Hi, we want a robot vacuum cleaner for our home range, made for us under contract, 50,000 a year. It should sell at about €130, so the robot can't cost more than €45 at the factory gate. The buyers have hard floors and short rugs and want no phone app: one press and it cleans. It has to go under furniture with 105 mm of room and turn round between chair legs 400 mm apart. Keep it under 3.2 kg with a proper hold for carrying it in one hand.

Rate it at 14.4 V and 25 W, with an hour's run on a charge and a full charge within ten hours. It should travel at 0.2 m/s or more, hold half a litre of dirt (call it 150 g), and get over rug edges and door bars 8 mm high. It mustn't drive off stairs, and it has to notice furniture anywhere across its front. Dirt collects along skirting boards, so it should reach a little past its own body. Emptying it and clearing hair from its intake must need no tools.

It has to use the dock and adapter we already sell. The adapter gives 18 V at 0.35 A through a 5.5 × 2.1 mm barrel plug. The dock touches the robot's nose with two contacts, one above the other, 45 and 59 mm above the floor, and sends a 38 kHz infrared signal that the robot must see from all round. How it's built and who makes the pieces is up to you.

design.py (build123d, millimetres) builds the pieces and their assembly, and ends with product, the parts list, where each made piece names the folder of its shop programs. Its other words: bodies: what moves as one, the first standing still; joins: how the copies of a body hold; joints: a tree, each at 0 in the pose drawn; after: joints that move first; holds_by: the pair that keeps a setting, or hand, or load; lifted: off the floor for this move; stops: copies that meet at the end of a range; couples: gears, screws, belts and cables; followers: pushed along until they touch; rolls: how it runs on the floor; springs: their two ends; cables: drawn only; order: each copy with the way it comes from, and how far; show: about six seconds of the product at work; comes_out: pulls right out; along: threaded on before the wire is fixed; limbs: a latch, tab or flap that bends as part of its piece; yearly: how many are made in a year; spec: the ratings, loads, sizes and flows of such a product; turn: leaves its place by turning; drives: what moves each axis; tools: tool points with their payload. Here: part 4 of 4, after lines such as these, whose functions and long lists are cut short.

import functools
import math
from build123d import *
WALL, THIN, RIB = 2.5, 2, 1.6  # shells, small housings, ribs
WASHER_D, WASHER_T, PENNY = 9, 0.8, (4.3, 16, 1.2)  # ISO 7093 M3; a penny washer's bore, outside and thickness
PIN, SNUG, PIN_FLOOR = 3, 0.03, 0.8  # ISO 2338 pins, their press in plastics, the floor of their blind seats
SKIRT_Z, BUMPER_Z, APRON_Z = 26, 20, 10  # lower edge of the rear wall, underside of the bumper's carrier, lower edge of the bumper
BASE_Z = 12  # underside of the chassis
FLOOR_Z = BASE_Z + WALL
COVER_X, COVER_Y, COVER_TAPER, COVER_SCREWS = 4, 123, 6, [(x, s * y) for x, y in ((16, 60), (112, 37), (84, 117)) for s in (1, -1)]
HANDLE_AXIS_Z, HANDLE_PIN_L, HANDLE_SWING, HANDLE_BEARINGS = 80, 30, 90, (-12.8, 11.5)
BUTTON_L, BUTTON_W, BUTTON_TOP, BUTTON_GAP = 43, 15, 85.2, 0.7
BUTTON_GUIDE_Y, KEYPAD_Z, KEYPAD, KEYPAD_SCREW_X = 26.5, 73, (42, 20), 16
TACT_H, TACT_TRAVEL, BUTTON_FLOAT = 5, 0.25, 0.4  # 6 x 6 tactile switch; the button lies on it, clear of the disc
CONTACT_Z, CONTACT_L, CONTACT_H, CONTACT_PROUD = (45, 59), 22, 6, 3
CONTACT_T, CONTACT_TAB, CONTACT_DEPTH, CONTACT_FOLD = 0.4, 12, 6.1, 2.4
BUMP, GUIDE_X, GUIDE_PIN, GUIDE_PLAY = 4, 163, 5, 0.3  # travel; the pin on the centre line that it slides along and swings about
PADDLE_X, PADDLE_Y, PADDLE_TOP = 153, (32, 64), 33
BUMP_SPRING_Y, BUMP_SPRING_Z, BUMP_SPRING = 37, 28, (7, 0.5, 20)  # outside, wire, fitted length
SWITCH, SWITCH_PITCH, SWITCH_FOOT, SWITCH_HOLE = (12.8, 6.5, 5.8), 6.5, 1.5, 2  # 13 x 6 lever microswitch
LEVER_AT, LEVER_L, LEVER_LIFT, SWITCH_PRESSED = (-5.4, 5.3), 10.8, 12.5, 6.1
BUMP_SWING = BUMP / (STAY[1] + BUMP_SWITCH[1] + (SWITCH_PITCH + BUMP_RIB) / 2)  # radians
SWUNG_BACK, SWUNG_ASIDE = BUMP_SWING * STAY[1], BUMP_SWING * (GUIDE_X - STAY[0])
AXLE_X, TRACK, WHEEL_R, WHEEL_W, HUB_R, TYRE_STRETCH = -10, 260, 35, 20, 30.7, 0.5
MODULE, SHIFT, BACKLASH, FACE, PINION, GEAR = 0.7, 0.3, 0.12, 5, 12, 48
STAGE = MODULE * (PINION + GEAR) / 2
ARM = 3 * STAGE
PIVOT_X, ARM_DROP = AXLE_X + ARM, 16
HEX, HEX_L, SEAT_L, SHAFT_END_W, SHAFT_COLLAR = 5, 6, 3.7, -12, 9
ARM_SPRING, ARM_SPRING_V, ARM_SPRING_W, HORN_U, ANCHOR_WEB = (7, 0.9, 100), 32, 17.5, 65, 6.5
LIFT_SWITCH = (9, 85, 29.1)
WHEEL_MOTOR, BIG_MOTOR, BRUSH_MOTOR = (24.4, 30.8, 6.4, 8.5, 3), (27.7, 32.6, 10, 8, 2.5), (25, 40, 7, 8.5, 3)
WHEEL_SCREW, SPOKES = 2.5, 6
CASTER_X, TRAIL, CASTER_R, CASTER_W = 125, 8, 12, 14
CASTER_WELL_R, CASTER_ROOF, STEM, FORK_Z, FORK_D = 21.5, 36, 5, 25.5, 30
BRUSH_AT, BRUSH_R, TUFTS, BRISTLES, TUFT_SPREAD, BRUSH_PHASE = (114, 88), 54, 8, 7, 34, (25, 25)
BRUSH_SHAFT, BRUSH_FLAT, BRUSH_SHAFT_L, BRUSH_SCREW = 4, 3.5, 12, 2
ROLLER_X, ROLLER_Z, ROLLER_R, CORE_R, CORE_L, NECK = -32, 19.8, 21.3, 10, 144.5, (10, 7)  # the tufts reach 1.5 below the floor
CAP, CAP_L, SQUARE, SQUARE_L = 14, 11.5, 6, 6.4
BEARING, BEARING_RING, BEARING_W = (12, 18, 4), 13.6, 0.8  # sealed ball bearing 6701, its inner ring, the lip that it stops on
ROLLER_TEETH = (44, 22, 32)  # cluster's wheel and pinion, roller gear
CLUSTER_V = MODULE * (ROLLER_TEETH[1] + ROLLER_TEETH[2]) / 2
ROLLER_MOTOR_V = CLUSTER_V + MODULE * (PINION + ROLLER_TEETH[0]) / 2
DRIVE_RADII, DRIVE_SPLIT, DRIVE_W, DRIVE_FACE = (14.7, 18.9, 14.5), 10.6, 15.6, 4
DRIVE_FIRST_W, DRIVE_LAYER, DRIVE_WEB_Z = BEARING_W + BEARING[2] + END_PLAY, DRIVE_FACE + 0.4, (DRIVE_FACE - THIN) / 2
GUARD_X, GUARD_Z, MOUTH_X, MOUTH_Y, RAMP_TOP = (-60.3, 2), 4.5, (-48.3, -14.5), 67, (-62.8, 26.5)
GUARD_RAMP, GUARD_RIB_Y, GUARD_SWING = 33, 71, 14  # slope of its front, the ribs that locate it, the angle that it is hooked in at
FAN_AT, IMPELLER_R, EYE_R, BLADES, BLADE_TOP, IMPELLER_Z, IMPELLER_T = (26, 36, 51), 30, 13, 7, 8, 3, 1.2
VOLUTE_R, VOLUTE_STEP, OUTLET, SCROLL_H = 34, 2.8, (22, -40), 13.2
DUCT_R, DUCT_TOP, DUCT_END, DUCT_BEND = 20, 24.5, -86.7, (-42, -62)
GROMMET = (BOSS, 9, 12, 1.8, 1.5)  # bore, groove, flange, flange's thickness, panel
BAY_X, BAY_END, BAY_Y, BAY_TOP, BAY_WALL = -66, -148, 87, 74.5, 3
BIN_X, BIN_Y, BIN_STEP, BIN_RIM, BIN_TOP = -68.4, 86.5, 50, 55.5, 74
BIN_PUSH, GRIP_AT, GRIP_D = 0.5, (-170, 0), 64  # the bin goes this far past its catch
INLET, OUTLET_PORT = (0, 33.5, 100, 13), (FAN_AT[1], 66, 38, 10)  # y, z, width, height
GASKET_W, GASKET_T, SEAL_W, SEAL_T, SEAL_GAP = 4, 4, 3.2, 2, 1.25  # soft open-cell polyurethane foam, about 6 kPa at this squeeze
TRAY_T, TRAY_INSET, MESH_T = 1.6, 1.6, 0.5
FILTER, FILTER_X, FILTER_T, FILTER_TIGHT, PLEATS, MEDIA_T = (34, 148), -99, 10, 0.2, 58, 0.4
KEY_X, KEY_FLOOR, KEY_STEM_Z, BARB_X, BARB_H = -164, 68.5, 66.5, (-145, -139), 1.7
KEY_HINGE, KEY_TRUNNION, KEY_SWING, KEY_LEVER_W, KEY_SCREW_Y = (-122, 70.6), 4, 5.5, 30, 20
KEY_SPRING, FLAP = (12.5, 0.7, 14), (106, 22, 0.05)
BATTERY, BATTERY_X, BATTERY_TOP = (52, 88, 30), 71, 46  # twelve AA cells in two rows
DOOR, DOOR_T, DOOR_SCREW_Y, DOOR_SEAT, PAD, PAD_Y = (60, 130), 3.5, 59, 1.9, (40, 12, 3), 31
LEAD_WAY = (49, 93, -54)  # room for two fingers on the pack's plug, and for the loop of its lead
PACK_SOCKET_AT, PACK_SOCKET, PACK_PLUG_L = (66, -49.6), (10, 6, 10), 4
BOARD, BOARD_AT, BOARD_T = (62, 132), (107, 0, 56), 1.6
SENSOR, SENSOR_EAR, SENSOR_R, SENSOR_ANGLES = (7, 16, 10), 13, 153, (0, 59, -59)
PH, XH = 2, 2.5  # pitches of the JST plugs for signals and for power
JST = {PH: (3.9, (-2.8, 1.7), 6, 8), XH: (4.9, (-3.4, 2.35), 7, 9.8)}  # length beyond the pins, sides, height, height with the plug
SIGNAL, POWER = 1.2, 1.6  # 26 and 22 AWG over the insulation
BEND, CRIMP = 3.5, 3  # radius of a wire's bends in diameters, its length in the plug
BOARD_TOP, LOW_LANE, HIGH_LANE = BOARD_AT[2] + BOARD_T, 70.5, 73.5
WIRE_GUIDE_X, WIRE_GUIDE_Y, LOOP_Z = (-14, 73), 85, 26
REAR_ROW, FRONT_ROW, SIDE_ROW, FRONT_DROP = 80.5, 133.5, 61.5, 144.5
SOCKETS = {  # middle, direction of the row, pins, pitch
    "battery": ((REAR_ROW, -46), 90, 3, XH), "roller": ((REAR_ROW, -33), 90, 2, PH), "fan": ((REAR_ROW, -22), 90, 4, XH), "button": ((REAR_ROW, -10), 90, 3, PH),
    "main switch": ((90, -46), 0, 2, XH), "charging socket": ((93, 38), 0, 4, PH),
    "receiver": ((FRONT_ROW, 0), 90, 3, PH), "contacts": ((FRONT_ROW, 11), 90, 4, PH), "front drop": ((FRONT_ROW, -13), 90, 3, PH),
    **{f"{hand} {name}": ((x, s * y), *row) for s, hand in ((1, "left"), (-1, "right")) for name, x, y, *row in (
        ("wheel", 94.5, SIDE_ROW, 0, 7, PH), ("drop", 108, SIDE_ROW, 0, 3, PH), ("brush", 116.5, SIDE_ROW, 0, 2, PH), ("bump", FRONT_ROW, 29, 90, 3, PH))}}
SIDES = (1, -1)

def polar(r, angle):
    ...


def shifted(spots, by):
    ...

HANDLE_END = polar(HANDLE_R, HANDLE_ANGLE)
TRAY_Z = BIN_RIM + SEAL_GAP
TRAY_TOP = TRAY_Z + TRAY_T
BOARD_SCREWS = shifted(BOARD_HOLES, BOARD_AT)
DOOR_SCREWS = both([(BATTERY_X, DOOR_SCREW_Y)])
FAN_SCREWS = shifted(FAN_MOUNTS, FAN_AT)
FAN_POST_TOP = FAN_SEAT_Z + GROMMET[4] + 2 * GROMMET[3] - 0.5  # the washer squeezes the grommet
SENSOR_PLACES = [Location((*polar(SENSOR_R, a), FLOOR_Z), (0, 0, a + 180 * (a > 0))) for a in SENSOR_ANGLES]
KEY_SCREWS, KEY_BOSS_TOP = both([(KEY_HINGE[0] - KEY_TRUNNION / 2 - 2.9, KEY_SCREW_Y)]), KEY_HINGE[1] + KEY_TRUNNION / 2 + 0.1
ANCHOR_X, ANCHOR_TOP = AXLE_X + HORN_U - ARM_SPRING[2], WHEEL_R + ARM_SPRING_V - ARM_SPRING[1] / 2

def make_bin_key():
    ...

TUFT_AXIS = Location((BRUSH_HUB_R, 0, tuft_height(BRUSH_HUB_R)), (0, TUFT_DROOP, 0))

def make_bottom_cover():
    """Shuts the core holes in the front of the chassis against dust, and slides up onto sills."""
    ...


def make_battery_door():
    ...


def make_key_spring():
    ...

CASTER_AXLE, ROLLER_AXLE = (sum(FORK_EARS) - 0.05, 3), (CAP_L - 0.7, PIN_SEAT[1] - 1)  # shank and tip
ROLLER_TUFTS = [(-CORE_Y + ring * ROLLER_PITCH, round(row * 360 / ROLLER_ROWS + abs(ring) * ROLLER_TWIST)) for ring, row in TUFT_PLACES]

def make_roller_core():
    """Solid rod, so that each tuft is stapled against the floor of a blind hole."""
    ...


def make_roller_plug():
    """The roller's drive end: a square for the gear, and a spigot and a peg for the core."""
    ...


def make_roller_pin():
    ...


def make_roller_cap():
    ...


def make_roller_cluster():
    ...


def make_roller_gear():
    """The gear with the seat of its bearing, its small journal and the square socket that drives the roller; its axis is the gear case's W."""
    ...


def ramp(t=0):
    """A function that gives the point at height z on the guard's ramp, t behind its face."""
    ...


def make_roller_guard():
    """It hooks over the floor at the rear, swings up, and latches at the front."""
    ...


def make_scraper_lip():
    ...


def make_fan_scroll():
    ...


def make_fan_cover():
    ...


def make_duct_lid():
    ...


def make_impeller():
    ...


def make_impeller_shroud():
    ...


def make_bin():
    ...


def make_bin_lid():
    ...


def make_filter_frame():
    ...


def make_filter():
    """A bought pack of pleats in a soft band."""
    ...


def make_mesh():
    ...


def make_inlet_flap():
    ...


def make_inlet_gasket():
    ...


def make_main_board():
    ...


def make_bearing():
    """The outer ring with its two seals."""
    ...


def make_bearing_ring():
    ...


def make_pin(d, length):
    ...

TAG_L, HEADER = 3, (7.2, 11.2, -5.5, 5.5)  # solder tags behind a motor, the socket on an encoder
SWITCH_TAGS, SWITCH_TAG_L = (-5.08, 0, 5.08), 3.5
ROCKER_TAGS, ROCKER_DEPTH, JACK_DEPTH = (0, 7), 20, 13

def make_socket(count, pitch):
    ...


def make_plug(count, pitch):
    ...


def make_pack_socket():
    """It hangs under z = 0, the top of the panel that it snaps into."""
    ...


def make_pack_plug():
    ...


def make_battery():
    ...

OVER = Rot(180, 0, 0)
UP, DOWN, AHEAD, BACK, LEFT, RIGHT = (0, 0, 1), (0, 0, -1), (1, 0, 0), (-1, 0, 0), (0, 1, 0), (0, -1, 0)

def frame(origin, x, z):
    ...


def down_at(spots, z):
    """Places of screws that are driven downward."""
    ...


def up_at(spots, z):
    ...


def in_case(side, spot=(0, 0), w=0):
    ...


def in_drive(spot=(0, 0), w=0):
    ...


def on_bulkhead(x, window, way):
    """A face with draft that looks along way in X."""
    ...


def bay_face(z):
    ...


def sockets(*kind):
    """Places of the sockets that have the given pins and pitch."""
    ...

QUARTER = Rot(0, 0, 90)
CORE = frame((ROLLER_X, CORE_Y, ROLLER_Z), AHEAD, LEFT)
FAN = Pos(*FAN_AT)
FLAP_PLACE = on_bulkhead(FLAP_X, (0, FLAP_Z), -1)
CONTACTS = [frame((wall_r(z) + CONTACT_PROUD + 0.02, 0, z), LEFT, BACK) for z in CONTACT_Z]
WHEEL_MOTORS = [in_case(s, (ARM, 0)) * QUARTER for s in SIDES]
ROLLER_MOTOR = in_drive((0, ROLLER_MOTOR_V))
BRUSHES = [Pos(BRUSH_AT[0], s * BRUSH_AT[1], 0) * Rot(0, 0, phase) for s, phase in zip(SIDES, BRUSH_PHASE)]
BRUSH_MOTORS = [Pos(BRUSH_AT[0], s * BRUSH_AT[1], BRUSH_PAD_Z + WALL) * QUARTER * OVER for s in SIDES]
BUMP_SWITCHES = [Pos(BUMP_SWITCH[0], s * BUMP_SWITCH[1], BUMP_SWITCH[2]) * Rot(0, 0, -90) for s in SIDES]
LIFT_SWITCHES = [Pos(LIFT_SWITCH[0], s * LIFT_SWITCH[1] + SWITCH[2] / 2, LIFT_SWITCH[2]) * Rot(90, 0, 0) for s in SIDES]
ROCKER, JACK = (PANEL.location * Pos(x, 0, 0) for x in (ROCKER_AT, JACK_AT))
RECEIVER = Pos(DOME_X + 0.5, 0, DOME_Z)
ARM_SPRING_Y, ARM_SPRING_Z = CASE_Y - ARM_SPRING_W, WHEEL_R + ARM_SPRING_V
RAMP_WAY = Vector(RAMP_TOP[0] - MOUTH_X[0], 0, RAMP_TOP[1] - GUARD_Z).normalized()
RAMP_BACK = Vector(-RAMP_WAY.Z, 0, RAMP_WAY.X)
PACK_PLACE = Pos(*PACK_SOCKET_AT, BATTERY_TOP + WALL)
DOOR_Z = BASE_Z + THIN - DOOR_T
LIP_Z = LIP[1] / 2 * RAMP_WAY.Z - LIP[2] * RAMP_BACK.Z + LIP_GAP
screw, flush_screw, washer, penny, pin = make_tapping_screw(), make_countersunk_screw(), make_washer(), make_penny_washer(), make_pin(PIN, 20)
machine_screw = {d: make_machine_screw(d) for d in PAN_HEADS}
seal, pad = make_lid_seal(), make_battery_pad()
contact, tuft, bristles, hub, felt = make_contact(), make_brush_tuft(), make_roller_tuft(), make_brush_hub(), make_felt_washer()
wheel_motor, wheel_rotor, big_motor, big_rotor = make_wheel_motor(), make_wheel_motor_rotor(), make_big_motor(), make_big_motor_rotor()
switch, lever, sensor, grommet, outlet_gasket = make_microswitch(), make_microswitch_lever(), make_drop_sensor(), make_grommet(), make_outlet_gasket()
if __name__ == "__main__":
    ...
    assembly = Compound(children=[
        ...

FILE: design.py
        in_drive((0, CLUSTER_V), PIN_FLOOR) * make_pin(PIN, 14),  # Roller gear pin-1
        in_drive((0, CLUSTER_V), DRIVE_FIRST_W + DRIVE_LAYER + DRIVE_FACE) * QUARTER * OVER * make_roller_cluster(),  # Roller cluster gear-1
        in_drive(w=BEARING_W) * make_bearing(),  # Roller bearing-1
        in_drive(w=BEARING_W) * make_bearing_ring(),  # Roller bearing ring-1
        in_drive(w=DRIVE_FIRST_W) * QUARTER * make_roller_gear(),  # Roller gear-1
        CORE * make_roller_core(),  # Roller core-1
        *[CORE * Pos(0, 0, z) * Rot(0, 0, angle) * Rot(0, 90, 0) * bristles for z, angle in ROLLER_TUFTS],  # Roller tuft
        CORE * make_roller_plug(),  # Roller plug-1
        CORE * Pos(0, 0, CORE_L + ROLLER_AXLE[0]) * OVER * make_roller_pin(),  # Roller pin-1
        CORE * Pos(0, 0, CORE_L + 0.5) * make_roller_cap(),  # Roller cap-1
        Location() * make_roller_guard(),  # Roller guard-1
        frame((ramp(THIN)(LIP_Z)[0], 0, LIP_Z), LEFT, RAMP_BACK) * make_scraper_lip(),  # Scraper lip-1

        FAN * make_fan_scroll(),  # Fan scroll-1
        FAN * big_motor,  # Fan motor-1
        FAN * big_rotor,  # Fan motor rotor-1
        *[FAN * Pos(k * BIG_MOTOR[3], 0, THIN) * machine_screw[BIG_MOTOR[4]] for k in SIDES],  # Fan motor screw
        FAN * Pos(0, 0, IMPELLER_Z) * make_impeller(),  # Impeller-1
        FAN * Pos(0, 0, IMPELLER_Z + BLADE_TOP) * make_impeller_shroud(),  # Impeller shroud-1
        FAN * make_fan_cover(),  # Fan cover-1
        FAN * Pos(0, 0, DUCT_TOP) * make_duct_lid(),  # Duct lid-1
        *[at * grommet for at in down_at(FAN_SCREWS, FAN_AT[2] + SCROLL_H + GROMMET[4])],  # Fan grommet
        *[at * washer for at in down_at(FAN_SCREWS, FAN_POST_TOP)],  # Fan washer
        *[at * screw for at in down_at(FAN_SCREWS, FAN_POST_TOP + WASHER_T)],  # Fan screw
        on_bulkhead(BAY_X + bay_face(INLET[1]), INLET, -1) * make_inlet_gasket(),  # Inlet gasket-1
        on_bulkhead(BAY_X + bay_face(OUTLET_PORT[1]), OUTLET_PORT, -1) * outlet_gasket,  # Outlet gasket-1
        on_bulkhead(BAY_X + BAY_WALL - bay_face(OUTLET_PORT[1]), OUTLET_PORT, 1) * outlet_gasket,  # Outlet gasket-2

        Location() * make_bin(),  # Dust bin-1
        FLAP_PLACE * make_inlet_flap(),  # Inlet flap-1
        Pos(0, 0, TRAY_Z) * make_filter_frame(),  # Filter frame-1
        *[Pos(0, 0, z) * seal for z in (TRAY_Z - SEAL_T, TRAY_TOP)],  # Lid seal
        Pos(FILTER_X, 0, TRAY_TOP) * make_mesh(),  # Mesh prefilter-1
        Pos(FILTER_X, 0, TRAY_TOP + MESH_T) * make_filter(),  # Filter-1
        Location() * make_bin_lid(),  # Bin lid-1
        Location() * make_bin_key(),  # Bin key-1
        Pos(KEY_X, 0, KEY_FLOOR) * make_key_spring(),  # Key spring-1
        Pos(KEY_X, 0, KEY_STEM_Z - WASHER_T) * washer,  # Key washer-1
        Pos(KEY_X, 0, KEY_STEM_Z - WASHER_T) * OVER * screw,  # Key screw-1
        *[at * washer for at in down_at(KEY_SCREWS, KEY_BOSS_TOP)],  # Key washer
        *[at * screw for at in down_at(KEY_SCREWS, KEY_BOSS_TOP + WASHER_T)],  # Key screw

        Pos(*BOARD_AT) * make_main_board(),  # Main board-1
        *[at * make_socket(2, PH) for at in sockets(2, PH)],  # Socket PH2
        *[at * make_socket(3, PH) for at in sockets(3, PH)],  # Socket PH3
        *[at * make_socket(4, PH) for at in sockets(4, PH)],  # Socket PH4
        *[at * make_socket(7, PH) for at in sockets(7, PH)],  # Socket PH7
        *[at * make_socket(2, XH) for at in sockets(2, XH)],  # Socket XH2
        *[at * make_socket(3, XH) for at in sockets(3, XH)],  # Socket XH3
        *[at * make_socket(4, XH) for at in sockets(4, XH)],  # Socket XH4
        *[at * make_plug(2, PH) for at in sockets(2, PH)],  # Plug PH2
        *[at * make_plug(3, PH) for at in sockets(3, PH)],  # Plug PH3
        *[at * make_plug(4, PH) for at in sockets(4, PH)],  # Plug PH4
        *[at * make_plug(7, PH) for at in sockets(7, PH)],  # Plug PH7
        *[at * make_plug(2, XH) for at in sockets(2, XH)],  # Plug XH2
        *[at * make_plug(3, XH) for at in sockets(3, XH)],  # Plug XH3
        *[at * make_plug(4, XH) for at in sockets(4, XH)],  # Plug XH4
        *[at * screw for at in down_at(BOARD_SCREWS, BOARD_AT[2] + BOARD_T)],  # Board screw
        Location() * make_bottom_cover(),  # Bottom cover-1
        *[at * flush_screw for at in up_at(COVER_SCREWS, BASE_Z - THIN)],  # Cover screw
        Pos(BATTERY_X, 0, BATTERY_TOP - BATTERY[2]) * make_battery(),  # Battery-1
        PACK_PLACE * make_pack_socket(),  # Battery socket-1
        PACK_PLACE * make_pack_plug(),  # Battery plug-1
        *[Pos(BATTERY_X, s * PAD_Y, BASE_Z + THIN) * pad for s in SIDES],  # Battery pad
        Pos(BATTERY_X, 0, DOOR_Z) * make_battery_door(),  # Battery door-1
        *[at * screw for at in up_at(DOOR_SCREWS, DOOR_Z + DOOR_SEAT)],  # Door screw
    ])


# Wiring

KEYPAD_PADS = [(3.7 * k, -7) for k in (-1, 0, 1)]
PAIR, TRIPLE = ("red", "black"), ("red", "yellow", "black")


def point(place, x=0, y=0, z=0):
    return [round(v, 3) for v in (place * Pos(x, y, z)).position]


def way(place, x, y, z):
    return [round(v, 6) for v in (place * Pos(x, y, z)).position - place.position]


def socket_pins(name):
    middle, angle, count, pitch = SOCKETS[name]
    return shifted([polar((k - (count - 1) / 2) * pitch, angle) for k in range(count)], middle)


def wire(corners, d, colour, body):
    """A wire round the given corners. Toward a body that moves, the last bend is as wide as it can be: that is its slack."""
    corners = [Vector(*corner) for corner in corners]
    stations = [(corners[0], (corners[1] - corners[0]).normalized())]
    for a, b, c in zip(corners, corners[1:], corners[2:]):
        come, go = (b - a).normalized(), (c - b).normalized()
        back = BEND * d * math.tan(math.radians(come.get_angle(go)) / 2)
        if body != "frame" and c is corners[-1]:
            back = min((b - stations[-1][0]).length, (c - b).length) - 1
        stations += [(b - come * back, come), (b + go * back, go)]
    stations.append((corners[-1], go))
    bodies = ["frame"] * (len(stations) - 2) + [body] * 2
    return {"d": d, "finish": f"{colour} plastic", "through": [[on, [round(v, 2) for v in at], [round(v, 4) for v in to]] for on, (at, to) in zip(bodies, stations)]}


def lead(socket, colours, route, d=SIGNAL, lane=LOW_LANE, body="frame", first=0):
    """The wires that rise from a socket to their lane; route(k, x, y) gives the further corners of the k-th, whose pin is at x, y."""
    start = BOARD_TOP + JST[SOCKETS[socket][3]][3] - CRIMP
    return [wire([(x, y, start), (x, y, lane), *route(k, x, y)], d, colour, body) for k, (colour, (x, y)) in enumerate(zip(colours, socket_pins(socket)[first:]))]


def down_to(end, z):
    return [(end[0], end[1], z), end]


def to_panel(k, x):
    """The lane between the fan and the left wheel, and round the corner of the bin's bay."""
    y = WIRE_GUIDE_Y - 3 + 2 * k
    return [(x, y, HIGH_LANE), (2 * k - 61, y, HIGH_LANE)]


def pack_wire(k, colour):
    """From the pack's plug round a loop in the niche to the pack's end: long enough to lay the pack beside its bay, and then pull the plug."""
    (x, y, top), plane, far = point(PACK_PLACE, XH * (k - 1), 0, -PACK_SOCKET[2] - PACK_PLUG_L), -BATTERY[1] / 2 - 3 - 2.2 * k, LEAD_WAY[1] - 3
    return wire([(x, y, top), (x, plane, 18), (far, plane, 18), (far, plane, 43), (far - 13, plane, 43), (far - 13, plane, 33), (far - 13, -BATTERY[1] / 2, 29 - 3 * k)], POWER, colour, "frame")


def side_leads(s, n, hand):
    header = lambda k: point(WHEEL_MOTORS[n], HEADER[1], s * PH * (2 - k), -WHEEL_MOTOR[1] - 4)
    lift = lambda k: point(LIFT_SWITCHES[n], SWITCH_TAGS[1 - k], -SWITCH_FOOT - SWITCH_TAG_L, SWITCH[2] / 2)
    bump = lambda k: point(BUMP_SWITCHES[n], SWITCH_TAGS[1 - k], -SWITCH_FOOT - SWITCH_TAG_L + 0.8, SWITCH[2] / 2 + 0.6)
    brush = lambda k: point(BRUSH_MOTORS[n], s * (2 * k - 1) * BRUSH_MOTOR[3], 1.2 * k, 0.5 - BRUSH_MOTOR[1] - TAG_L)
    return [
        *lead(f"{hand} wheel", ("white", "black"), lambda k, x, y: [(x, s * 72, LOW_LANE), (x, s * 72, 36 - 2 * k), (45, s * LIFT_SWITCH[1], 19.4 - 2 * k), *down_to(lift(k), 19.4 - 2 * k)]),
        *lead(f"{hand} wheel", ("red", "blue", "orange", "yellow", "black"), lambda k, x, y: [(x, s * 78, LOW_LANE), (77.5 + 1.6 * k, s * 100, 65), (77.5 + 1.6 * k, s * (134 + 1.4 * k), 65), *down_to(header(k), 65)],
              body=f"{hand} arm", first=2),
        *lead(f"{hand} drop", TRIPLE, lambda k, x, y: [(x - 6, s * (116 + k), LOW_LANE), *down_to(point(SENSOR_PLACES[n + 1], 0, -PH * k, SENSOR[2]), 45)]),
        *lead(f"{hand} brush", PAIR, lambda k, x, y: [brush(k)]),
        *lead(f"{hand} bump", ("white", "black"), lambda k, x, y: [*down_to((FRONT_DROP, y, 48), LOW_LANE), *down_to(bump(k), 37)], first=1)]


CABLES = [
    *[pack_wire(k, colour) for k, colour in enumerate(TRIPLE)],
    *lead("battery", TRIPLE, lambda k, x, y: down_to(point(PACK_PLACE, XH * (k - 1), 0, 1.5), HIGH_LANE), POWER, HIGH_LANE),
    # The three leads of the top each hang in a loop, so that they are plugged with the top held 120 above the chassis
    *lead("main switch", ("red", "red"), lambda k, x, y: [*to_panel(k, x), (2 * k - 61, 95 + k, HIGH_LANE), *down_to((2 * k - 84, 102 + 2 * k, LOOP_Z), HIGH_LANE),
                                                          *down_to(point(ROCKER, ROCKER_TAGS[1 - k], -2.4, 1.5 - ROCKER_DEPTH), LOOP_Z)], POWER, HIGH_LANE),
    *lead("charging socket", PAIR, lambda k, x, y: [*to_panel(k + 2, x), *down_to((2 * k - 57, 112, LOOP_Z), HIGH_LANE),
                                                    *down_to(point(JACK, 1.5 - 3 * k, 0, -JACK_DEPTH - 8), LOOP_Z), point(JACK, 1.5 - 3 * k, 0, -JACK_DEPTH)], lane=HIGH_LANE, first=2),
    *lead("button", TRIPLE, lambda k, x, y: [(45, 1.5 * k - 19.5, LOW_LANE), (16 - 1.5 * k, 1.5 * k - 19.5, 58), (18 - 1.5 * k, 1.5 * k - 78, 48), (1.5 * k, 1.5 * k - 78, 44),
                                             *down_to((*KEYPAD_PADS[k], KEYPAD_Z - BOARD_T), 44)]),
    *lead("fan", PAIR, lambda k, x, y: [*down_to((38.5 - XH * k, y, 45), HIGH_LANE), (38.5 - XH * k, 2, 28), *[point(FAN, (1 - 2 * k) * BIG_MOTOR[3], v, -BIG_MOTOR[1] - TAG_L / 2) for v in (-18, -1.2)]], POWER, HIGH_LANE, first=1),
    *lead("roller", PAIR, lambda k, x, y: [(10, y, LOW_LANE), (-8, y, ROLLER_Z + ROLLER_MOTOR_V), (ROLLER_X + (1 - 2 * k) * BIG_MOTOR[3], y, ROLLER_Z + ROLLER_MOTOR_V),
                                           point(ROLLER_MOTOR, (1 - 2 * k) * BIG_MOTOR[3], 0, -BIG_MOTOR[1] - TAG_L)]),
    *lead("receiver", TRIPLE, lambda k, x, y: [*down_to((FRONT_DROP, y, 56), LOW_LANE), *down_to(point(RECEIVER, -5, 1.2 * (k - 1), 0.2), 56)], d=1, body="bumper"),
    *lead("contacts", PAIR, lambda k, x, y: [*down_to((FRONT_DROP, y, CONTACT_Z[1 - k] - CONTACT_H / 2 - 1), LOW_LANE), point(CONTACTS[1 - k], 4, CONTACT_H / 2 + 1, CONTACT_DEPTH)], body="bumper", first=2),
    *lead("front drop", TRIPLE, lambda k, x, y: [*down_to((FRONT_DROP, y, 50), LOW_LANE), *down_to(point(SENSOR_PLACES[0], 0, PH * (k - 2), SENSOR[2]), 38)]),
    *side_leads(1, 0, "left"), *side_leads(-1, 1, "right"),
]

# The product

def copies(name, first, count=1):
    return [f"{name}-{first + k}" for k in range(count)]


def put(names, come, travel):
    return {"put": [names] if isinstance(names, str) else names, "from": list(come), "travel": travel}


def made(name, material, finish, **more):
    return {name: {"folder": name.lower().replace(" ", "_"), "material": material, "finish": finish, **more}}


def bought(names, what, **more):
    return {name: {"bought": what, **more} for name in names.split(", ")}


PITCHES = {2: 0.4, 2.5: 0.45, 3: 0.5}


def motor(name, rotor, what, grams, size, rotor_grams=4, **more):
    threads = [{"male": False, "d": size[4], "pitch": PITCHES[size[4]], "from": [s * size[3], 0, 0], "to": [s * size[3], 0, -3.6]} for s in SIDES]
    return {**bought(name, what, material="steel", finish="zinc steel", grams=grams, threads=threads), **bought(rotor, what, material="steel", finish="steel", grams=rotor_grams, **more)}


GREY, SILVER, BLACK, WHITE = "#68696c plastic", "#d9dadc paint", "black plastic", "white plastic"
POM, NYLON = "acetal (POM)", "PA6-GF30"
HANDS = [(1, 1, "left", "Left"), (-1, 2, "right", "Right")]
GEARING = -GEAR / PINION
SERIES = {PH: "PH", XH: "XH"}
CONNECTORS = {f"{SERIES[pitch]}{count}": (count, pitch) for _, _, count, pitch in SOCKETS.values()}
PLUGGED = [copy for name, kind in CONNECTORS.items() for copy in copies(name, 1, len(sockets(*kind)))]
LEVER_SWING, SWING = 10.5, math.degrees(BUMP_SWING)


def plugs(*names):
    """The copies of the plugs in the sockets named."""
    rows = {name: tuple(row) for name, (_, _, *row) in SOCKETS.items()}
    return [f"Plug {SERIES[rows[name][1]]}{rows[name][0]}-{[other for other in rows if rows[other] == rows[name]].index(name) + 1}" for name in names]


BUMPER_PLUGS, TOP_PLUGS = plugs("receiver", "contacts"), plugs("button", "main switch", "charging socket")


def wheel_steps(s, n, hand, Hand):
    inboard, outboard = (0, -s, 0), (0, s, 0)
    return [
        {"group": f"{hand} lid", "steps": [{"put": [f"{Hand} gear lid-1"]}, put(f"Inner bush-{n}", outboard, 12)]},
        {"group": f"{hand} wheel", "steps": [{"put": [f"Wheel hub-{n}"]}, put(f"Tyre-{n}", outboard, 25)]},
        {"group": f"{hand} arm", "steps": [
            {"put": [f"{Hand} gear case-1"]}, put(f"Outer bush-{n}", inboard, 25), put(copies("Gear pin", 2 * n - 1, 2), inboard, 25),
            put([f"Wheel motor-{n}", f"Wheel motor rotor-{n}"], outboard, 25), put(copies("Wheel motor screw", 2 * n - 1, 2), inboard, 25),
            put(f"Motor pinion-{n}", inboard, 25), put(f"Wheel shaft-{n}", inboard, 40), put(f"Cluster gear-{2 * n - 1}", inboard, 25),
            put(f"Cluster gear-{2 * n}", inboard, 25), put(f"Output gear-{n}", inboard, 15), put(f"@{hand} lid", inboard, 20),
            put(copies("Gear case screw", 3 * n - 2, 3), inboard, 20), put(f"@{hand} wheel", outboard, 25), put(f"Wheel screw-{n}", outboard, 20)]},
        put(f"@{hand} arm", UP, 80), put(f"Arm spring-{n}", UP, 20), put(f"{Hand} wheel housing-1", UP, 50), put(copies("Housing screw", 3 * n - 2, 3), UP, 50)]


def brush_steps(n, hand):
    tufts = [put(f"Side brush tuft-{(n - 1) * TUFTS + k + 1}", way(BRUSHES[n - 1] * Rot(0, 0, k * 360 / TUFTS) * TUFT_AXIS, 1, 0, 0), 15) for k in range(TUFTS)]
    return [put(f"Felt washer-{n}", DOWN, 20), {"group": f"{hand} brush", "steps": [{"put": [f"Side brush hub-{n}"]}, *tufts]},
            put(f"@{hand} brush", DOWN, 20), put(f"Side brush screw-{n}", DOWN, 15)]


def tufting():
    angles = sorted({angle % 360 for _, angle in ROLLER_TUFTS})
    return [put([f"Roller tuft-{k + 1}" for k, (_, a) in enumerate(ROLLER_TUFTS) if a % 360 == angle], way(CORE, *polar(1, angle), 0), 10) for angle in angles]


product = {
    "name": "Robot vacuum cleaner",
    "yearly": 50000,
    "pieces": {
        **made("Chassis", "ABS", BLACK), **made("Top shell", "ABS", GREY), **made("Top disc", "ABS", GREY),
        **made("Handle", NYLON, SILVER), **made("Button", "ABS", SILVER), **made("Bin key", "ABS", SILVER),
        **made("Bumper", "ABS", "#58595c plastic"), **made("Bumper strip", "rubber", "#6e6f73 rubber"), **made("Bumper carrier", "ABS", BLACK),
        **made("Dome", "PC", "#303034 plastic"), **made("Charging contact", "brass C260", "nickel", set=True),
        **made("Left gear case", NYLON, BLACK), **made("Right gear case", NYLON, BLACK), **made("Left gear lid", NYLON, BLACK), **made("Right gear lid", NYLON, BLACK),
        **made("Left wheel housing", "ABS", BLACK), **made("Right wheel housing", "ABS", BLACK),
        **made("Motor pinion", POM, WHITE), **made("Cluster gear", POM, WHITE), **made("Output gear", POM, WHITE),
        **made("Wheel shaft", "cold-heading steel C10C", "blackened steel", threads=[{"male": False, "d": WHEEL_SCREW, "pitch": PITCHES[WHEEL_SCREW], "from": [0, 0, SHAFT_END_W], "to": [0, 0, SHAFT_END_W + 5]}]),
        **made("Wheel hub", "ABS", BLACK), **made("Tyre", "rubber NR", "black rubber"),
        **made("Arm spring", "spring steel", "steel"), **made("Bumper spring", "spring steel", "steel"), **made("Key spring", "spring steel", "steel"),
        **made("Caster fork", "ABS", BLACK), **made("Caster roller", POM, WHITE), **made("Caster stem", "cold-heading steel C10C", "zinc steel"),
        **made("Caster axle", "cold-heading steel C10C", "zinc steel"), **made("Roller pin", "cold-heading steel C10C", "zinc steel"),
        **made("Side brush hub", "ABS", BLACK), **made("Felt washer", "felt", "grey felt"),
        **made("Roller gear case", NYLON, BLACK), **made("Roller gear lid", "PA6", BLACK), **made("Roller pinion", POM, WHITE),
        **made("Roller cluster gear", POM, WHITE), **made("Roller gear", POM, WHITE),
        **made("Roller core", "ABS", GREY), **made("Roller plug", "ABS", GREY), **made("Roller cap", POM, WHITE),
        **made("Roller guard", "ABS", GREY), **made("Scraper lip", "rubber", "black rubber"),
        **made("Fan scroll", "ABS", BLACK), **made("Fan cover", "ABS", BLACK), **made("Duct lid", "ABS", BLACK), **made("Impeller", "ABS", WHITE), **made("Impeller shroud", "ABS", WHITE),
        **made("Inlet gasket", "foam", "black foam"), **made("Outlet gasket", "foam", "black foam"), **made("Lid seal", "foam", "black foam"),
        **made("Dust bin", "ABS", GREY), **made("Bin lid", "ABS", GREY), **made("Filter frame", "ABS", WHITE), **made("Inlet flap", "PET", "clear", flexible=True),
        **made("Mesh prefilter", "fabric", "white fabric"),
        **made("Bottom cover", "ABS", BLACK), **made("Battery door", "ABS", BLACK), **made("Battery pad", "foam", "black foam"),
        **made("Main board", "FR4", "green plastic"), **made("Button board", "FR4", "green plastic"),
        **bought("Shell screw, Disc screw, Button board screw, Bumper screw, Guide screw, Sensor screw, Gear case screw, Housing screw, Roller lid screw, Roller drive screw, "
                 "Switch screw, Fan screw, Key screw, Board screw, Door screw", "TAPPING 2.9x9.5"),
        **bought("Cover screw", "countersunk tapping screw ISO 7050 ST2.9 x 9.5", material="steel", finish="zinc steel", grams=0.4,
                 threads=[{"male": True, "d": 2.9, "pitch": -1.1, "from": [0, 0, -1.3], "to": [0, 0, -9.5]}]),
        **bought("Wheel motor screw, Side brush motor screw", "ISO7045 M3x5 with nylon locking patch"), **bought("Side brush screw", "ISO7045 M2x5 with nylon locking patch"),
        **bought("Wheel screw, Roller motor screw, Fan motor screw", "ISO7045 M2.5x5 with nylon locking patch"),
        **bought("Stay washer", "large or penny washer M4, 16 x 1.2, zinc steel", material="steel", finish="zinc steel", grams=1.8),
        **bought("Guide washer, Switch washer, Fan washer, Key washer", "large or penny washer ISO7093 M3, 9 x 0.8, zinc steel", material="steel", finish="zinc steel", grams=0.35),
        **bought("Gear pin", "ISO2338 3x20"), **bought("Roller gear pin", "ISO2338 3x14"), **bought("Handle pin", "ISO2338 3x30"),
        **bought("Caster ring", "ORING 4x1"), **bought("Charging socket", "JACK 5.5x2.1"), **bought("Socket nut", "ISO4035 M8x1"),
        **bought("Outer bush", "sintered bronze bush 6 x 10 x 6", material="sintered bronze", finish="bronze", grams=2),
        **bought("Inner bush", "sintered bronze bush 4 x 8 x 4", material="sintered bronze", finish="bronze", grams=1),
        **bought("Caster bush", "flanged sintered bronze bush 5 x 9 x 8, oiled", material="sintered bronze", finish="bronze", grams=3),
        **bought("Roller bearing", "sealed ball bearing 6701-2RS, 12 x 18 x 4", material="bearing steel 100Cr6", finish="steel", grams=2.1),
        **bought("Roller bearing ring", "sealed ball bearing 6701-2RS, 12 x 18 x 4", material="bearing steel 100Cr6", finish="steel", grams=1),
        **bought("Warning label", "printed polyester label 40 x 40, sign against standing on the robot", material="PET", finish=WHITE, grams=0.2),
        **bought("Filter", "pleated filter pack, E11 nonwoven, 148 x 34 x 10, in a felt band", material="felt", finish="white felt", grams=5),
        **bought("Fan grommet", "rubber grommet for a 9 mm hole, 9 x 6, 1.5 mm panel", material="rubber", finish="black rubber", grams=0.5, flexible=True),
        **bought("Side brush tuft", "nylon bristle tuft, 0.2 mm filament, 52 long", material="PA6", finish="#62605c plastic", grams=0.3, flexible=True),
        **bought("Roller tuft", "nylon bristle tuft with its steel staple, 0.15 mm filament, 16 long", material="PA6", finish=BLACK, grams=0.08, flexible=True),
        **motor("Wheel motor", "Wheel motor rotor", "brushed DC motor 370, 12 V 2 W, 4500 rpm, 0.0035 N m, knurled 2 mm shaft, with Hall encoder and suppression capacitor", 52, WHEEL_MOTOR),
        **motor("Roller motor", "Roller motor rotor", "brushed DC motor 365, 12 V 5 W, 6000 rpm, 0.008 N m, knurled shaft, with suppression capacitor", 62, BIG_MOTOR, 1.5),
        **motor("Fan motor", "Fan motor rotor", "brushed DC motor 365, 14.4 V 12 W, 13000 rpm, 0.007 N m, knurled shaft, with suppression capacitor", 62, BIG_MOTOR, 1.5),
        **motor("Side brush motor", "Side brush shaft", "gear motor 25 mm, 12 V 1 W, 47:1, 150 rpm, 0.04 N m, 4 mm D shaft tapped M2, with suppression capacitor", 48, BRUSH_MOTOR, 1.8,
                threads=[{"male": False, "d": BRUSH_SCREW, "pitch": PITCHES[BRUSH_SCREW], "from": [0, 0, BRUSH_SHAFT_L], "to": [0, 0, BRUSH_SHAFT_L - 5]}]),
        **bought("Microswitch", "lever microswitch 12.8 x 6.5 x 5.8, 3 A, solder tags", material="pbt", finish=BLACK, grams=0.5),
        **bought("Microswitch lever", "lever microswitch 12.8 x 6.5 x 5.8, 3 A, solder tags", material="stainless steel 301", finish="stainless steel", grams=0.1),
        **bought("Tactile switch", "tactile switch 6 x 6 x 5, surface mount, 1.6 N", material="pa6", finish=BLACK, grams=0.25),
        **bought("Tactile switch plunger", "tactile switch 6 x 6 x 5, surface mount, 1.6 N", material="pom", finish=BLACK, grams=0.03),
        **bought("Main switch", "rectangular rocker switch 21 x 15, cut-out 19.2 x 13, 1-pole, 6 A", material="pa66", finish=BLACK, grams=2.8),
        **bought("Main switch rocker", "rectangular rocker switch 21 x 15, cut-out 19.2 x 13, 1-pole, 6 A", material="pa66", finish=BLACK, grams=0.9),
        **bought("Infrared receiver", "infrared receiver 38 kHz, 3.3 V", material="epoxy", finish=BLACK, grams=0.4),
        **bought("Drop sensor", "reflective infrared sensor in its holder, 3.3 V", material="PC", finish=BLACK, grams=2),
        **{f"{part} {name}": {"bought": f"JST {SERIES[pitch]} {what}, {count} pins, {pitch} mm pitch", "material": "pa66", "finish": WHITE, "grams": round(0.08 * count, 2)}
           for name, (count, pitch) in CONNECTORS.items() for part, what in (("Socket", "board socket"), ("Plug", "plug with crimp contacts"))},
        **bought("Battery socket", "wire-to-wire socket with panel lock, 3 pins, 2.5 mm pitch, 3 A", material="pa66", finish=BLACK, grams=0.6),
        **bought("Battery plug", "wire-to-wire plug, 3 pins, 2.5 mm pitch, 3 A", material="pa66", finish=BLACK, grams=0.4),
        **bought("Battery", "NiMH battery pack 14.4 V 2.1 Ah, 12 AA cells, with thermistor and resettable fuse", material="steel", finish="green plastic", grams=350),
    },
    "bodies": {
        "frame": ["Chassis-1"],
        **{name: members for s, n, hand, Hand in HANDS for name, members in {
            f"{hand} arm": [f"{Hand} gear case-1", f"{Hand} gear lid-1", f"Wheel motor-{n}", f"Outer bush-{n}", f"Inner bush-{n}",
                            *copies("Gear case screw", 3 * n - 2, 3), *copies("Wheel motor screw", 2 * n - 1, 2), *copies("Gear pin", 2 * n - 1, 2)],
            f"{hand} wheel": [f"Wheel shaft-{n}", f"Output gear-{n}", f"Wheel hub-{n}", f"Tyre-{n}", f"Wheel screw-{n}"],
            f"{hand} rotor": [f"Wheel motor rotor-{n}", f"Motor pinion-{n}"],
            f"{hand} first gear": [f"Cluster gear-{2 * n - 1}"],
            f"{hand} second gear": [f"Cluster gear-{2 * n}"],
            f"{hand} brush": [f"Side brush shaft-{n}", f"Side brush hub-{n}", f"Side brush screw-{n}", f"Felt washer-{n}", *copies("Side brush tuft", (n - 1) * TUFTS + 1, TUFTS)],
            f"{hand} bump lever": [f"Microswitch lever-{n}"],
            f"{hand} lift lever": [f"Microswitch lever-{n + 2}"]}.items()},
        "caster": ["Caster fork-1", "Caster stem-1", "Caster axle-1"],
        "caster roller": ["Caster roller-1"],
        "roller": ["Roller gear-1", "Roller bearing ring-1", "Roller core-1", "Roller plug-1", "Roller pin-1", *copies("Roller tuft", 1, len(ROLLER_TUFTS))],  # the plug's square lies loosely in the gear
        "roller cluster": ["Roller cluster gear-1"],
        "roller rotor": ["Roller motor rotor-1", "Roller pinion-1"],
        "fan": ["Fan motor rotor-1", "Impeller-1", "Impeller shroud-1"],
        "bumper": ["Bumper-1", "Bumper strip-1", "Dome-1", "Infrared receiver-1", "Bumper carrier-1", *copies("Charging contact", 1, 2), *copies("Bumper screw", 1, 4)],
        "handle": ["Handle-1"],
        "button": ["Button-1", "Tactile switch plunger-1"],  # the button only lies on the plunger, which doesn't follow it upward
        "rocker": ["Main switch rocker-1"],
        "bin": ["Dust bin-1", "Inlet flap-1", "Filter frame-1", *copies("Lid seal", 1, 2), "Mesh prefilter-1", "Filter-1", "Bin lid-1", "Key spring-1", *copies("Key washer", 2, 2), *copies("Key screw", 2, 2)],
        "key": ["Bin key-1", "Key washer-1", "Key screw-1"],
    },
    "joins": [
        *[join for s, n, hand, Hand in HANDS for join in [
            [f"Outer bush-{n}", f"{Hand} gear case-1", "press"], [f"Inner bush-{n}", f"{Hand} gear lid-1", "press"],
            *[[pin, f"{Hand} gear case-1", "press"] for pin in copies("Gear pin", 2 * n - 1, 2)],
            [f"Motor pinion-{n}", f"Wheel motor rotor-{n}", "press"],
            [f"Output gear-{n}", f"Wheel shaft-{n}", "press"],
            [f"Tyre-{n}", f"Wheel hub-{n}", "press"],  # it is stretched over the rim, its ridge and its keys
            [f"Charging contact-{n}", "Bumper-1", "stake"],
            [f"Microswitch-{n}", "Chassis-1", "press"], [f"Microswitch-{n + 2}", "Chassis-1", "press"], [f"Outlet gasket-{n}", "Chassis-1", "glue"],
            [f"Lid seal-{n}", "Filter frame-1", "glue"], [f"Battery pad-{n}", "Battery door-1", "glue"],
            *[[tuft, f"Side brush hub-{n}", "overmould"] for tuft in copies("Side brush tuft", (n - 1) * TUFTS + 1, TUFTS)]]],
        *[[tuft, "Roller core-1", "press"] for tuft in copies("Roller tuft", 1, len(ROLLER_TUFTS))],  # each is anchored by a staple that bites into its hole
        # Plugs, here and at the battery, are held by the detents of their housings, and come out by hand
        *[join for copy in PLUGGED for join in ([f"Socket {copy}", "Main board-1", "solder"], [f"Plug {copy}", f"Socket {copy}", "press"])],
        ["Bumper strip-1", "Bumper-1", "glue"], ["Dome-1", "Bumper-1", "glue"], ["Infrared receiver-1", "Bumper-1", "glue"],
        ["Warning label-1", "Top disc-1", "glue"], ["Tactile switch-1", "Button board-1", "solder"], ["Main switch-1", "Top shell-1", "snap"],
        ["Caster bush-1", "Chassis-1", "press"], ["Caster stem-1", "Caster fork-1", "press"], ["Caster axle-1", "Caster fork-1", "press"],
        ["Roller pinion-1", "Roller motor rotor-1", "press"], ["Roller gear pin-1", "Roller gear case-1", "press"],
        ["Roller plug-1", "Roller core-1", "glue"], ["Roller pin-1", "Roller core-1", "press"], ["Scraper lip-1", "Roller guard-1", "glue"],
        ["Roller bearing-1", "Roller gear case-1", "press"], ["Roller gear-1", "Roller bearing ring-1", "press"], ["Roller guard-1", "Chassis-1", "snap"],
        ["Impeller-1", "Fan motor rotor-1", "press"],
        # Ultrasonic welds, drawn as welded, without the ridges that melt
        ["Impeller shroud-1", "Impeller-1", "weld"], ["Fan cover-1", "Fan scroll-1", "weld"], ["Duct lid-1", "Fan cover-1", "weld"],
        ["Inlet gasket-1", "Chassis-1", "glue"], ["Inlet flap-1", "Dust bin-1", "glue"], ["Bin lid-1", "Dust bin-1", "snap"],
        ["Filter-1", "Filter frame-1", "press"],  # its band is a little larger than the frame, and comes out by hand
        ["Battery socket-1", "Chassis-1", "snap"], ["Battery plug-1", "Battery socket-1", "press"],
    ],

    "joints": [
        *[joint for s, n, hand, Hand in HANDS for joint in [
            {"name": f"{hand} arm", "type": "hinge", "on": "frame", "moves": f"{hand} arm", "at": point(in_case(s, (ARM, 0))), "axis": RIGHT, "range": [0, ARM_DROP], "lifted": True},
            *[{"name": f"{hand} {name}", "type": "hinge", "on": f"{hand} arm", "moves": f"{hand} {name}", "at": point(in_case(s, (k * STAGE, 0))), "axis": LEFT}
              for k, name in enumerate(("wheel", "second gear", "first gear", "rotor"))],
            {"name": f"{hand} brush", "type": "hinge", "on": "frame", "moves": f"{hand} brush", "at": point(BRUSH_MOTORS[n - 1]), "axis": [0, 0, -s]},
            *[{"name": f"{hand} {name} lever", "type": "hinge", "on": "frame", "moves": f"{hand} {name} lever", "at": point(at, *LEVER_AT, SWITCH[2] / 2), "axis": way(at, 0, 0, -1), "range": [0, LEVER_SWING]}
              for name, at in (("bump", BUMP_SWITCHES[n - 1]), ("lift", LIFT_SWITCHES[n - 1]))]]],
        {"name": "caster", "type": "hinge", "on": "frame", "moves": "caster", "at": [CASTER_X, 0, CASTER_ROOF], "axis": UP},
        {"name": "caster roller", "type": "hinge", "on": "caster", "moves": "caster roller", "at": [CASTER_X - TRAIL, 0, CASTER_R], "axis": LEFT},
        *[{"name": name, "type": "hinge", "on": "frame", "moves": name, "at": point(in_drive((0, v))), "axis": LEFT} for name, v in (("roller", 0), ("roller cluster", CLUSTER_V), ("roller rotor", ROLLER_MOTOR_V))],
        {"name": "fan", "type": "hinge", "on": "frame", "moves": "fan", "at": FAN_AT, "axis": DOWN},
        # A hit in the middle slides the bumper back onto both switches; one at a side swings it about its other end, onto the switch of that side
        {"name": "bumper", "type": "turn-slide", "on": "frame", "moves": "bumper", "at": [GUIDE_X, 0, BUMPER_Z], "axis": BACK, "about": UP,
         "range": {"slide": [0, BUMP], "turn": [-SWING, SWING]}, "after": {"bumper.slide": SWUNG_BACK}},
        {"name": "handle", "type": "hinge", "on": "frame", "moves": "handle", "at": [HANDLE_END[0], 0, HANDLE_AXIS_Z], "axis": RIGHT, "range": [0, HANDLE_SWING], "holds_by": "hand"},
        {"name": "button", "type": "slide", "on": "frame", "moves": "button", "at": [0, 0, BUTTON_TOP], "axis": DOWN, "range": [-BUTTON_FLOAT, TACT_TRAVEL], "holds_by": ["Tactile switch plunger-1", "Tactile switch-1"]},
        {"name": "main switch", "type": "hinge", "on": "frame", "moves": "rocker", "at": point(ROCKER, z=1), "axis": way(ROCKER, 0, 1, 0), "range": [0, 20], "holds_by": ["Main switch rocker-1", "Main switch-1"]},
        {"name": "bin", "type": "slide", "on": "frame", "moves": "bin", "at": [BIN_X, 0, FLOOR_Z], "axis": BACK, "range": [-BIN_PUSH, 115], "comes_out": True, "after": {"key": KEY_SWING}},  # a hand carries it on its way out
        {"name": "key", "type": "hinge", "on": "bin", "moves": "key", "at": [KEY_HINGE[0], 0, KEY_HINGE[1]], "axis": RIGHT, "range": [0, KEY_SWING]},
    ],
    "stops": [
        *[stop for s, n, hand, Hand in HANDS for stop in [
            {"joint": f"{hand} arm", "at": 0, "between": [f"{Hand} gear lid-1", f"{Hand} wheel housing-1"]},
            {"joint": f"{hand} arm", "at": ARM_DROP, "between": [f"{Hand} gear lid-1", "Chassis-1"]}]],
        *[{"joint": "bumper.slide", "at": at, "between": ["Bumper carrier-1", "Chassis-1"]} for at in (0, BUMP)],
        {"joint": "handle", "at": 0, "between": ["Handle-1", "Top disc-1"]},
        {"joint": "handle", "at": HANDLE_SWING, "between": ["Handle-1", "Left wheel housing-1"]},  # and its twin on the right
        {"joint": "button", "at": -BUTTON_FLOAT, "between": ["Button-1", "Top disc-1"]},
        {"joint": "button", "at": TACT_TRAVEL, "between": ["Tactile switch plunger-1", "Tactile switch-1"]},
        {"joint": "bin", "at": -BIN_PUSH, "between": ["Dust bin-1", "Chassis-1"]},
        {"joint": "key", "at": 0, "between": ["Key washer-1", "Bin lid-1"]},
        {"joint": "key", "at": KEY_SWING, "between": ["Bin key-1", "Bin lid-1"]},
    ],
    "couples": [
        *[couple for s, n, hand, Hand in HANDS for couple in [
            {"follows": f"{hand} second gear", "drive": f"{hand} wheel", "ratio": GEARING, "between": [f"Cluster gear-{2 * n}", f"Output gear-{n}"]},
            {"follows": f"{hand} first gear", "drive": f"{hand} second gear", "ratio": GEARING, "between": [f"Cluster gear-{2 * n - 1}", f"Cluster gear-{2 * n}"]},
            {"follows": f"{hand} rotor", "drive": f"{hand} first gear", "ratio": GEARING, "between": [f"Motor pinion-{n}", f"Cluster gear-{2 * n - 1}"]}]],
        {"follows": "roller cluster", "drive": "roller", "ratio": -ROLLER_TEETH[2] / ROLLER_TEETH[1], "between": ["Roller cluster gear-1", "Roller gear-1"]},
        {"follows": "roller rotor", "drive": "roller cluster", "ratio": -ROLLER_TEETH[0] / PINION, "between": ["Roller pinion-1", "Roller cluster gear-1"]},
    ],
    "followers": [follower for s, n, hand, Hand in HANDS for follower in [
        {"joint": f"{hand} bump lever", "between": [f"Microswitch lever-{n}", "Bumper carrier-1"], "toward": -1},
        {"joint": f"{hand} lift lever", "between": [f"Microswitch lever-{n + 2}", f"{Hand} gear lid-1"], "toward": -1}]],
    "limbs": [{"name": "flap", "of": "Inlet flap-1", "box": [[-FLAP[0], -FLAP[1], -1], [FLAP[0], FLAP[1] / 2 - 5, 1]], "at": point(FLAP_PLACE, 0, FLAP[1] / 2 - 5, FLAP[2] / 2), "axis": LEFT, "range": [0, 50]}],
    "springs": [
        *[spring for s, n, hand, Hand in HANDS for spring in [
            {"copy": f"Arm spring-{n}", "from": ["frame", [ANCHOR_X, s * ARM_SPRING_Y, ARM_SPRING_Z]], "to": [f"{hand} arm", [AXLE_X + HORN_U, s * ARM_SPRING_Y, ARM_SPRING_Z]]},
            {"copy": f"Bumper spring-{n}", "from": ["frame", [PADDLE_X - BUMP_SPRING[2], s * BUMP_SPRING_Y, BUMP_SPRING_Z]], "to": ["bumper", [PADDLE_X, s * BUMP_SPRING_Y, BUMP_SPRING_Z]]}]],
        {"copy": "Key spring-1", "from": ["bin", [KEY_X, 0, KEY_FLOOR]], "to": ["key", [KEY_X, 0, KEY_FLOOR + KEY_SPRING[2]]]},
    ],
    "drives": [
        *[drive for s, n, hand, Hand in HANDS for drive in [
            {"joint": f"{hand} wheel", "by": [f"Wheel motor-{n}", f"Wheel motor rotor-{n}"], "rated": 0.15, "peak": 0.6, "speed": 420},
            {"joint": f"{hand} brush", "by": [f"Side brush motor-{n}", f"Side brush shaft-{n}"], "rated": 0.04, "peak": 0.12, "speed": 900}]],
        {"joint": "roller", "by": ["Roller motor-1", "Roller motor rotor-1"], "rated": 0.034, "peak": 0.12, "speed": 6750},
        {"joint": "fan", "by": ["Fan motor-1", "Fan motor rotor-1"], "rated": 0.007, "peak": 0.03, "speed": 78000},
    ],
    "tools": [{"on": "Dust bin-1", "at": [FILTER_X, 0, FLOOR_Z + WALL], "payload_kg": 0.15}],
    "rolls": {"along": AHEAD, "wheels": [["left wheel", "Tyre-1"], ["right wheel", "Tyre-2"], ["caster roller", "Caster roller-1"]]},
    # Rails: 14.4 V from the battery through the fuse and the main switch, 1.8 A running and 3 A at most; 3.3 V, 0.1 A, from the step-down converter, which
    # shuts down under 9.5 V; from that, one switched rail for the sensors and one that pulses the drop sensors' emitters;
    # 18 V, 0.35 A, from the charging socket or the two contacts, through a diode each and a fuse, to the SEPIC stage that charges with 0.27 A. Each lead has the name of its socket.
    # Wheel motors: one DRV8870 bridge each, limited to 1 A ("left wheel", "right wheel"; these carry the Hall encoders and the lift switches too).
    # Fan, 0.9 A, roller, 0.4 A, and side brushes, 0.1 A each: low-side transistors ("fan", "roller", "left brush", "right brush").
    # Inputs of the controller: "front drop", "left drop", "right drop", "left bump", "right bump", "receiver", "button", the thermistor on "battery",
    # and a shunt for each of the six motors and for the charger.
    # The 12 V motors are pulsed down from the rail. There are no brakes. The main switch ("main switch") cuts the battery off, so it charges only while that is on.
    # Soldered ends have a drop of hot-melt as their relief, which isn't drawn
    "cables": CABLES,
    "order": [
        {"put": ["Chassis-1"]},
        put(copies("Drop sensor", 1, 3), UP, 30), put(copies("Sensor screw", 1, 3), UP, 30),
        *[put([f"Microswitch-{n}", f"Microswitch lever-{n}"], UP, 30) for n in range(1, 5)],
        put(copies("Switch washer", 1, 2), UP, 20), put(copies("Switch screw", 1, 2), UP, 20),
        {"group": "caster", "steps": [{"put": ["Caster fork-1"]}, put("Caster stem-1", UP, 15), put("Caster roller-1", DOWN, 25), put("Caster axle-1", RIGHT, 30)]},
        put("Caster ring-1", DOWN, 35), put("Caster bush-1", DOWN, 35), put("@caster", DOWN, 50),
        *[put([f"Side brush motor-{n}", f"Side brush shaft-{n}"], UP, 30) for n in (1, 2)], put(copies("Side brush motor screw", 1, 4), DOWN, 20),
        put("Bumper carrier-1", UP, 80), put(copies("Guide washer", 1, 2) + copies("Stay washer", 1, 2), UP, 20), put(copies("Guide screw", 1, 4), UP, 20), put(copies("Bumper spring", 1, 2), UP, 20),
        *[step for hand in HANDS for step in wheel_steps(*hand)],
        {"group": "roller drive", "steps": [
            {"put": ["Roller gear case-1"]}, put("Roller gear pin-1", RIGHT, 20), put(["Roller bearing-1", "Roller bearing ring-1"], RIGHT, 15),
            put(["Roller motor-1", "Roller motor rotor-1"], LEFT, 20), put(copies("Roller motor screw", 1, 2), RIGHT, 20),
            put("Roller pinion-1", RIGHT, 15), put("Roller gear-1", RIGHT, 25), put("Roller cluster gear-1", RIGHT, 20), put("Roller gear lid-1", RIGHT, 15), put(copies("Roller lid screw", 1, 2), RIGHT, 15)]},
        put("@roller drive", UP, 80), put(copies("Roller drive screw", 1, 2), UP, 60),
        put(["Inlet gasket-1", "Outlet gasket-1"], BACK, 120), put("Outlet gasket-2", AHEAD, 20),
        {"group": "impeller", "steps": [{"put": ["Impeller-1"]}, put("Impeller shroud-1", UP, 10)]},
        {"group": "fan", "steps": [
            {"put": ["Fan scroll-1"]}, put(["Fan motor-1", "Fan motor rotor-1"], DOWN, 20), put(copies("Fan motor screw", 1, 2), UP, 20), put("@impeller", UP, 20),
            put("Fan cover-1", UP, 15), put("Duct lid-1", UP, 15), put(copies("Fan grommet", 1, 3), UP, 15)]},
        put("@fan", UP, 70), put(copies("Fan washer", 1, 3), UP, 20), put(copies("Fan screw", 1, 3), UP, 20),
        put("Battery socket-1", UP, 15),
        {"group": "main board", "steps": [{"put": ["Main board-1"]}, put([f"Socket {copy}" for copy in PLUGGED], UP, 10)]},
        put("@main board", UP, 30), put(copies("Board screw", 1, 5), UP, 20),
        put([plug for plug in plugs(*SOCKETS) if plug not in BUMPER_PLUGS + TOP_PLUGS], UP, 15),
        {"group": "bumper", "steps": [
            {"put": ["Bumper-1"]}, put("Infrared receiver-1", UP, 15), put("Dome-1", UP, 15), put(copies("Charging contact", 1, 2), AHEAD, 15), put("Bumper strip-1", UP, 70)]},
        put("@bumper", UP, 80), put(copies("Bumper screw", 1, 4), DOWN, 25), put(BUMPER_PLUGS, UP, 15),
        {"group": "button board", "steps": [{"put": ["Button board-1"]}, put(["Tactile switch-1", "Tactile switch plunger-1"], UP, 10)]},
        {"group": "disc", "steps": [
            {"put": ["Top disc-1"]}, {**put("Handle-1", UP, 40), "turn": {"at": [HANDLE_END[0], 0, HANDLE_AXIS_Z], "axis": RIGHT, "angle": HANDLE_SWING}},
            put("Handle pin-1", RIGHT, 32), put("Handle pin-2", LEFT, 32),
            put("Button-1", DOWN, 20), put("@button board", DOWN, 20), put(copies("Button board screw", 1, 2), DOWN, 20), put("Warning label-1", UP, 10)]},
        {"group": "top", "steps": [
            {"put": ["Top shell-1"]}, put(["Main switch-1", "Main switch rocker-1"], way(ROCKER, 0, 0, 1), 25), put("Charging socket-1", way(JACK, 0, 0, 1), 20), put("Socket nut-1", way(JACK, 0, 0, -1), 15),
            put("@disc", UP, 25), put(copies("Disc screw", 1, 6), DOWN, 20)]},
        {"group": "filter", "steps": [{"put": ["Filter frame-1"]}, put("Lid seal-1", DOWN, 10), put("Lid seal-2", UP, 10), put("Mesh prefilter-1", UP, 15), put("Filter-1", UP, 15)]},
        {"group": "bin lid", "steps": [
            {"put": ["Bin lid-1"]}, put("Key spring-1", UP, 15), put("Bin key-1", UP, 20), put("Key washer-1", DOWN, 20), put("Key screw-1", DOWN, 20),
            put(copies("Key washer", 2, 2), UP, 20), put(copies("Key screw", 2, 2), UP, 20), put("@filter", DOWN, 30)]},
        {"group": "bin", "steps": [{"put": ["Dust bin-1"]}, {"put": ["Inlet flap-1"], "path": [[-10, 0, 0], [0, 0, 40]]}, put("@bin lid", UP, 30)]},
        put("@bin", BACK, 120),
        put(TOP_PLUGS, UP, 15), put("@top", UP, 120), put(copies("Shell screw", 1, 6), DOWN, 45),
        put("Bottom cover-1", DOWN, 20), put(copies("Cover screw", 1, len(COVER_SCREWS)), DOWN, 20),
        put("Battery plug-1", DOWN, 35), put("Battery-1", DOWN, 50),
        {"group": "door", "steps": [{"put": ["Battery door-1"]}, put(copies("Battery pad", 1, 2), UP, 10)]}, put("@door", DOWN, 20), put(copies("Door screw", 1, 2), DOWN, 20),
        {"group": "roller", "steps": [{"put": ["Roller core-1"]}, *tufting(), put("Roller plug-1", RIGHT, 12), put("Roller cap-1", LEFT, 15), put("Roller pin-1", LEFT, 20)]},
        {"put": ["@roller"], "path": [[0, SQUARE_L - 0.8, 0], [0, 0, -45]]},
        {"group": "guard", "steps": [{"put": ["Roller guard-1"]}, put("Scraper lip-1", RAMP_WAY * -1, 15)]},
        {"put": ["@guard"], "turn": {"at": [GUARD_X[0] - 0.2, 0, BASE_Z], "axis": LEFT, "angle": GUARD_SWING}, "path": [[1, 0, 0], [0, 0, -30]]},
        *[step for s, n, hand, Hand in HANDS for step in brush_steps(n, hand)],
    ],
    "show": [
        {"move": {"button": TACT_TRAVEL}, "seconds": 0.3},
        {"move": {"button": 0, "fan": 720}, "seconds": 0.3},
        {"move": {"roll": 400, "left brush": 1440, "right brush": 1440, "roller": 3600, "fan": 7200}, "seconds": 2, "steady": True},
        {"move": {"bumper.slide": SWUNG_BACK, "bumper.turn": SWING, "left brush": 1620, "right brush": 1620, "roller": 4000, "fan": 8000}, "seconds": 0.3, "steady": True},
        {"move": {"bumper.slide": 0, "bumper.turn": 0, "roll": 200, "caster": 180, "left brush": 2520, "right brush": 2520, "roller": 6000, "fan": 12000}, "seconds": 1.2, "steady": True},
        {"move": {"key": KEY_SWING}, "seconds": 0.3},
        {"move": {"bin": 50, "handle": HANDLE_SWING}, "seconds": 1},
        {"move": {"bin": 0, "handle": 0}, "seconds": 0.8},
        {"move": {"key": 0}, "seconds": 0.2},
    ],
    "spec": {
        "size": [360, 360, 95],
        "grams": 2850,
        "volts": 14.4, "watts": 25, "run_hours": 1,
        "flows": [{"of": "air", "in": [BAY_X + 8, *INLET[:2]], "out": [FILTER_X, 0, BIN_RIM - 5], "open": {"flap": 50}, "bore": 6},
                  {"of": "air", "in": [FILTER_X + FILTER[0] / 2 + 5, 0, OUTLET_PORT[1]], "out": point(FAN, VOLUTE_R, OUTLET[1] + 2, SCROLL_H / 2), "bore": 4}],
    },
}
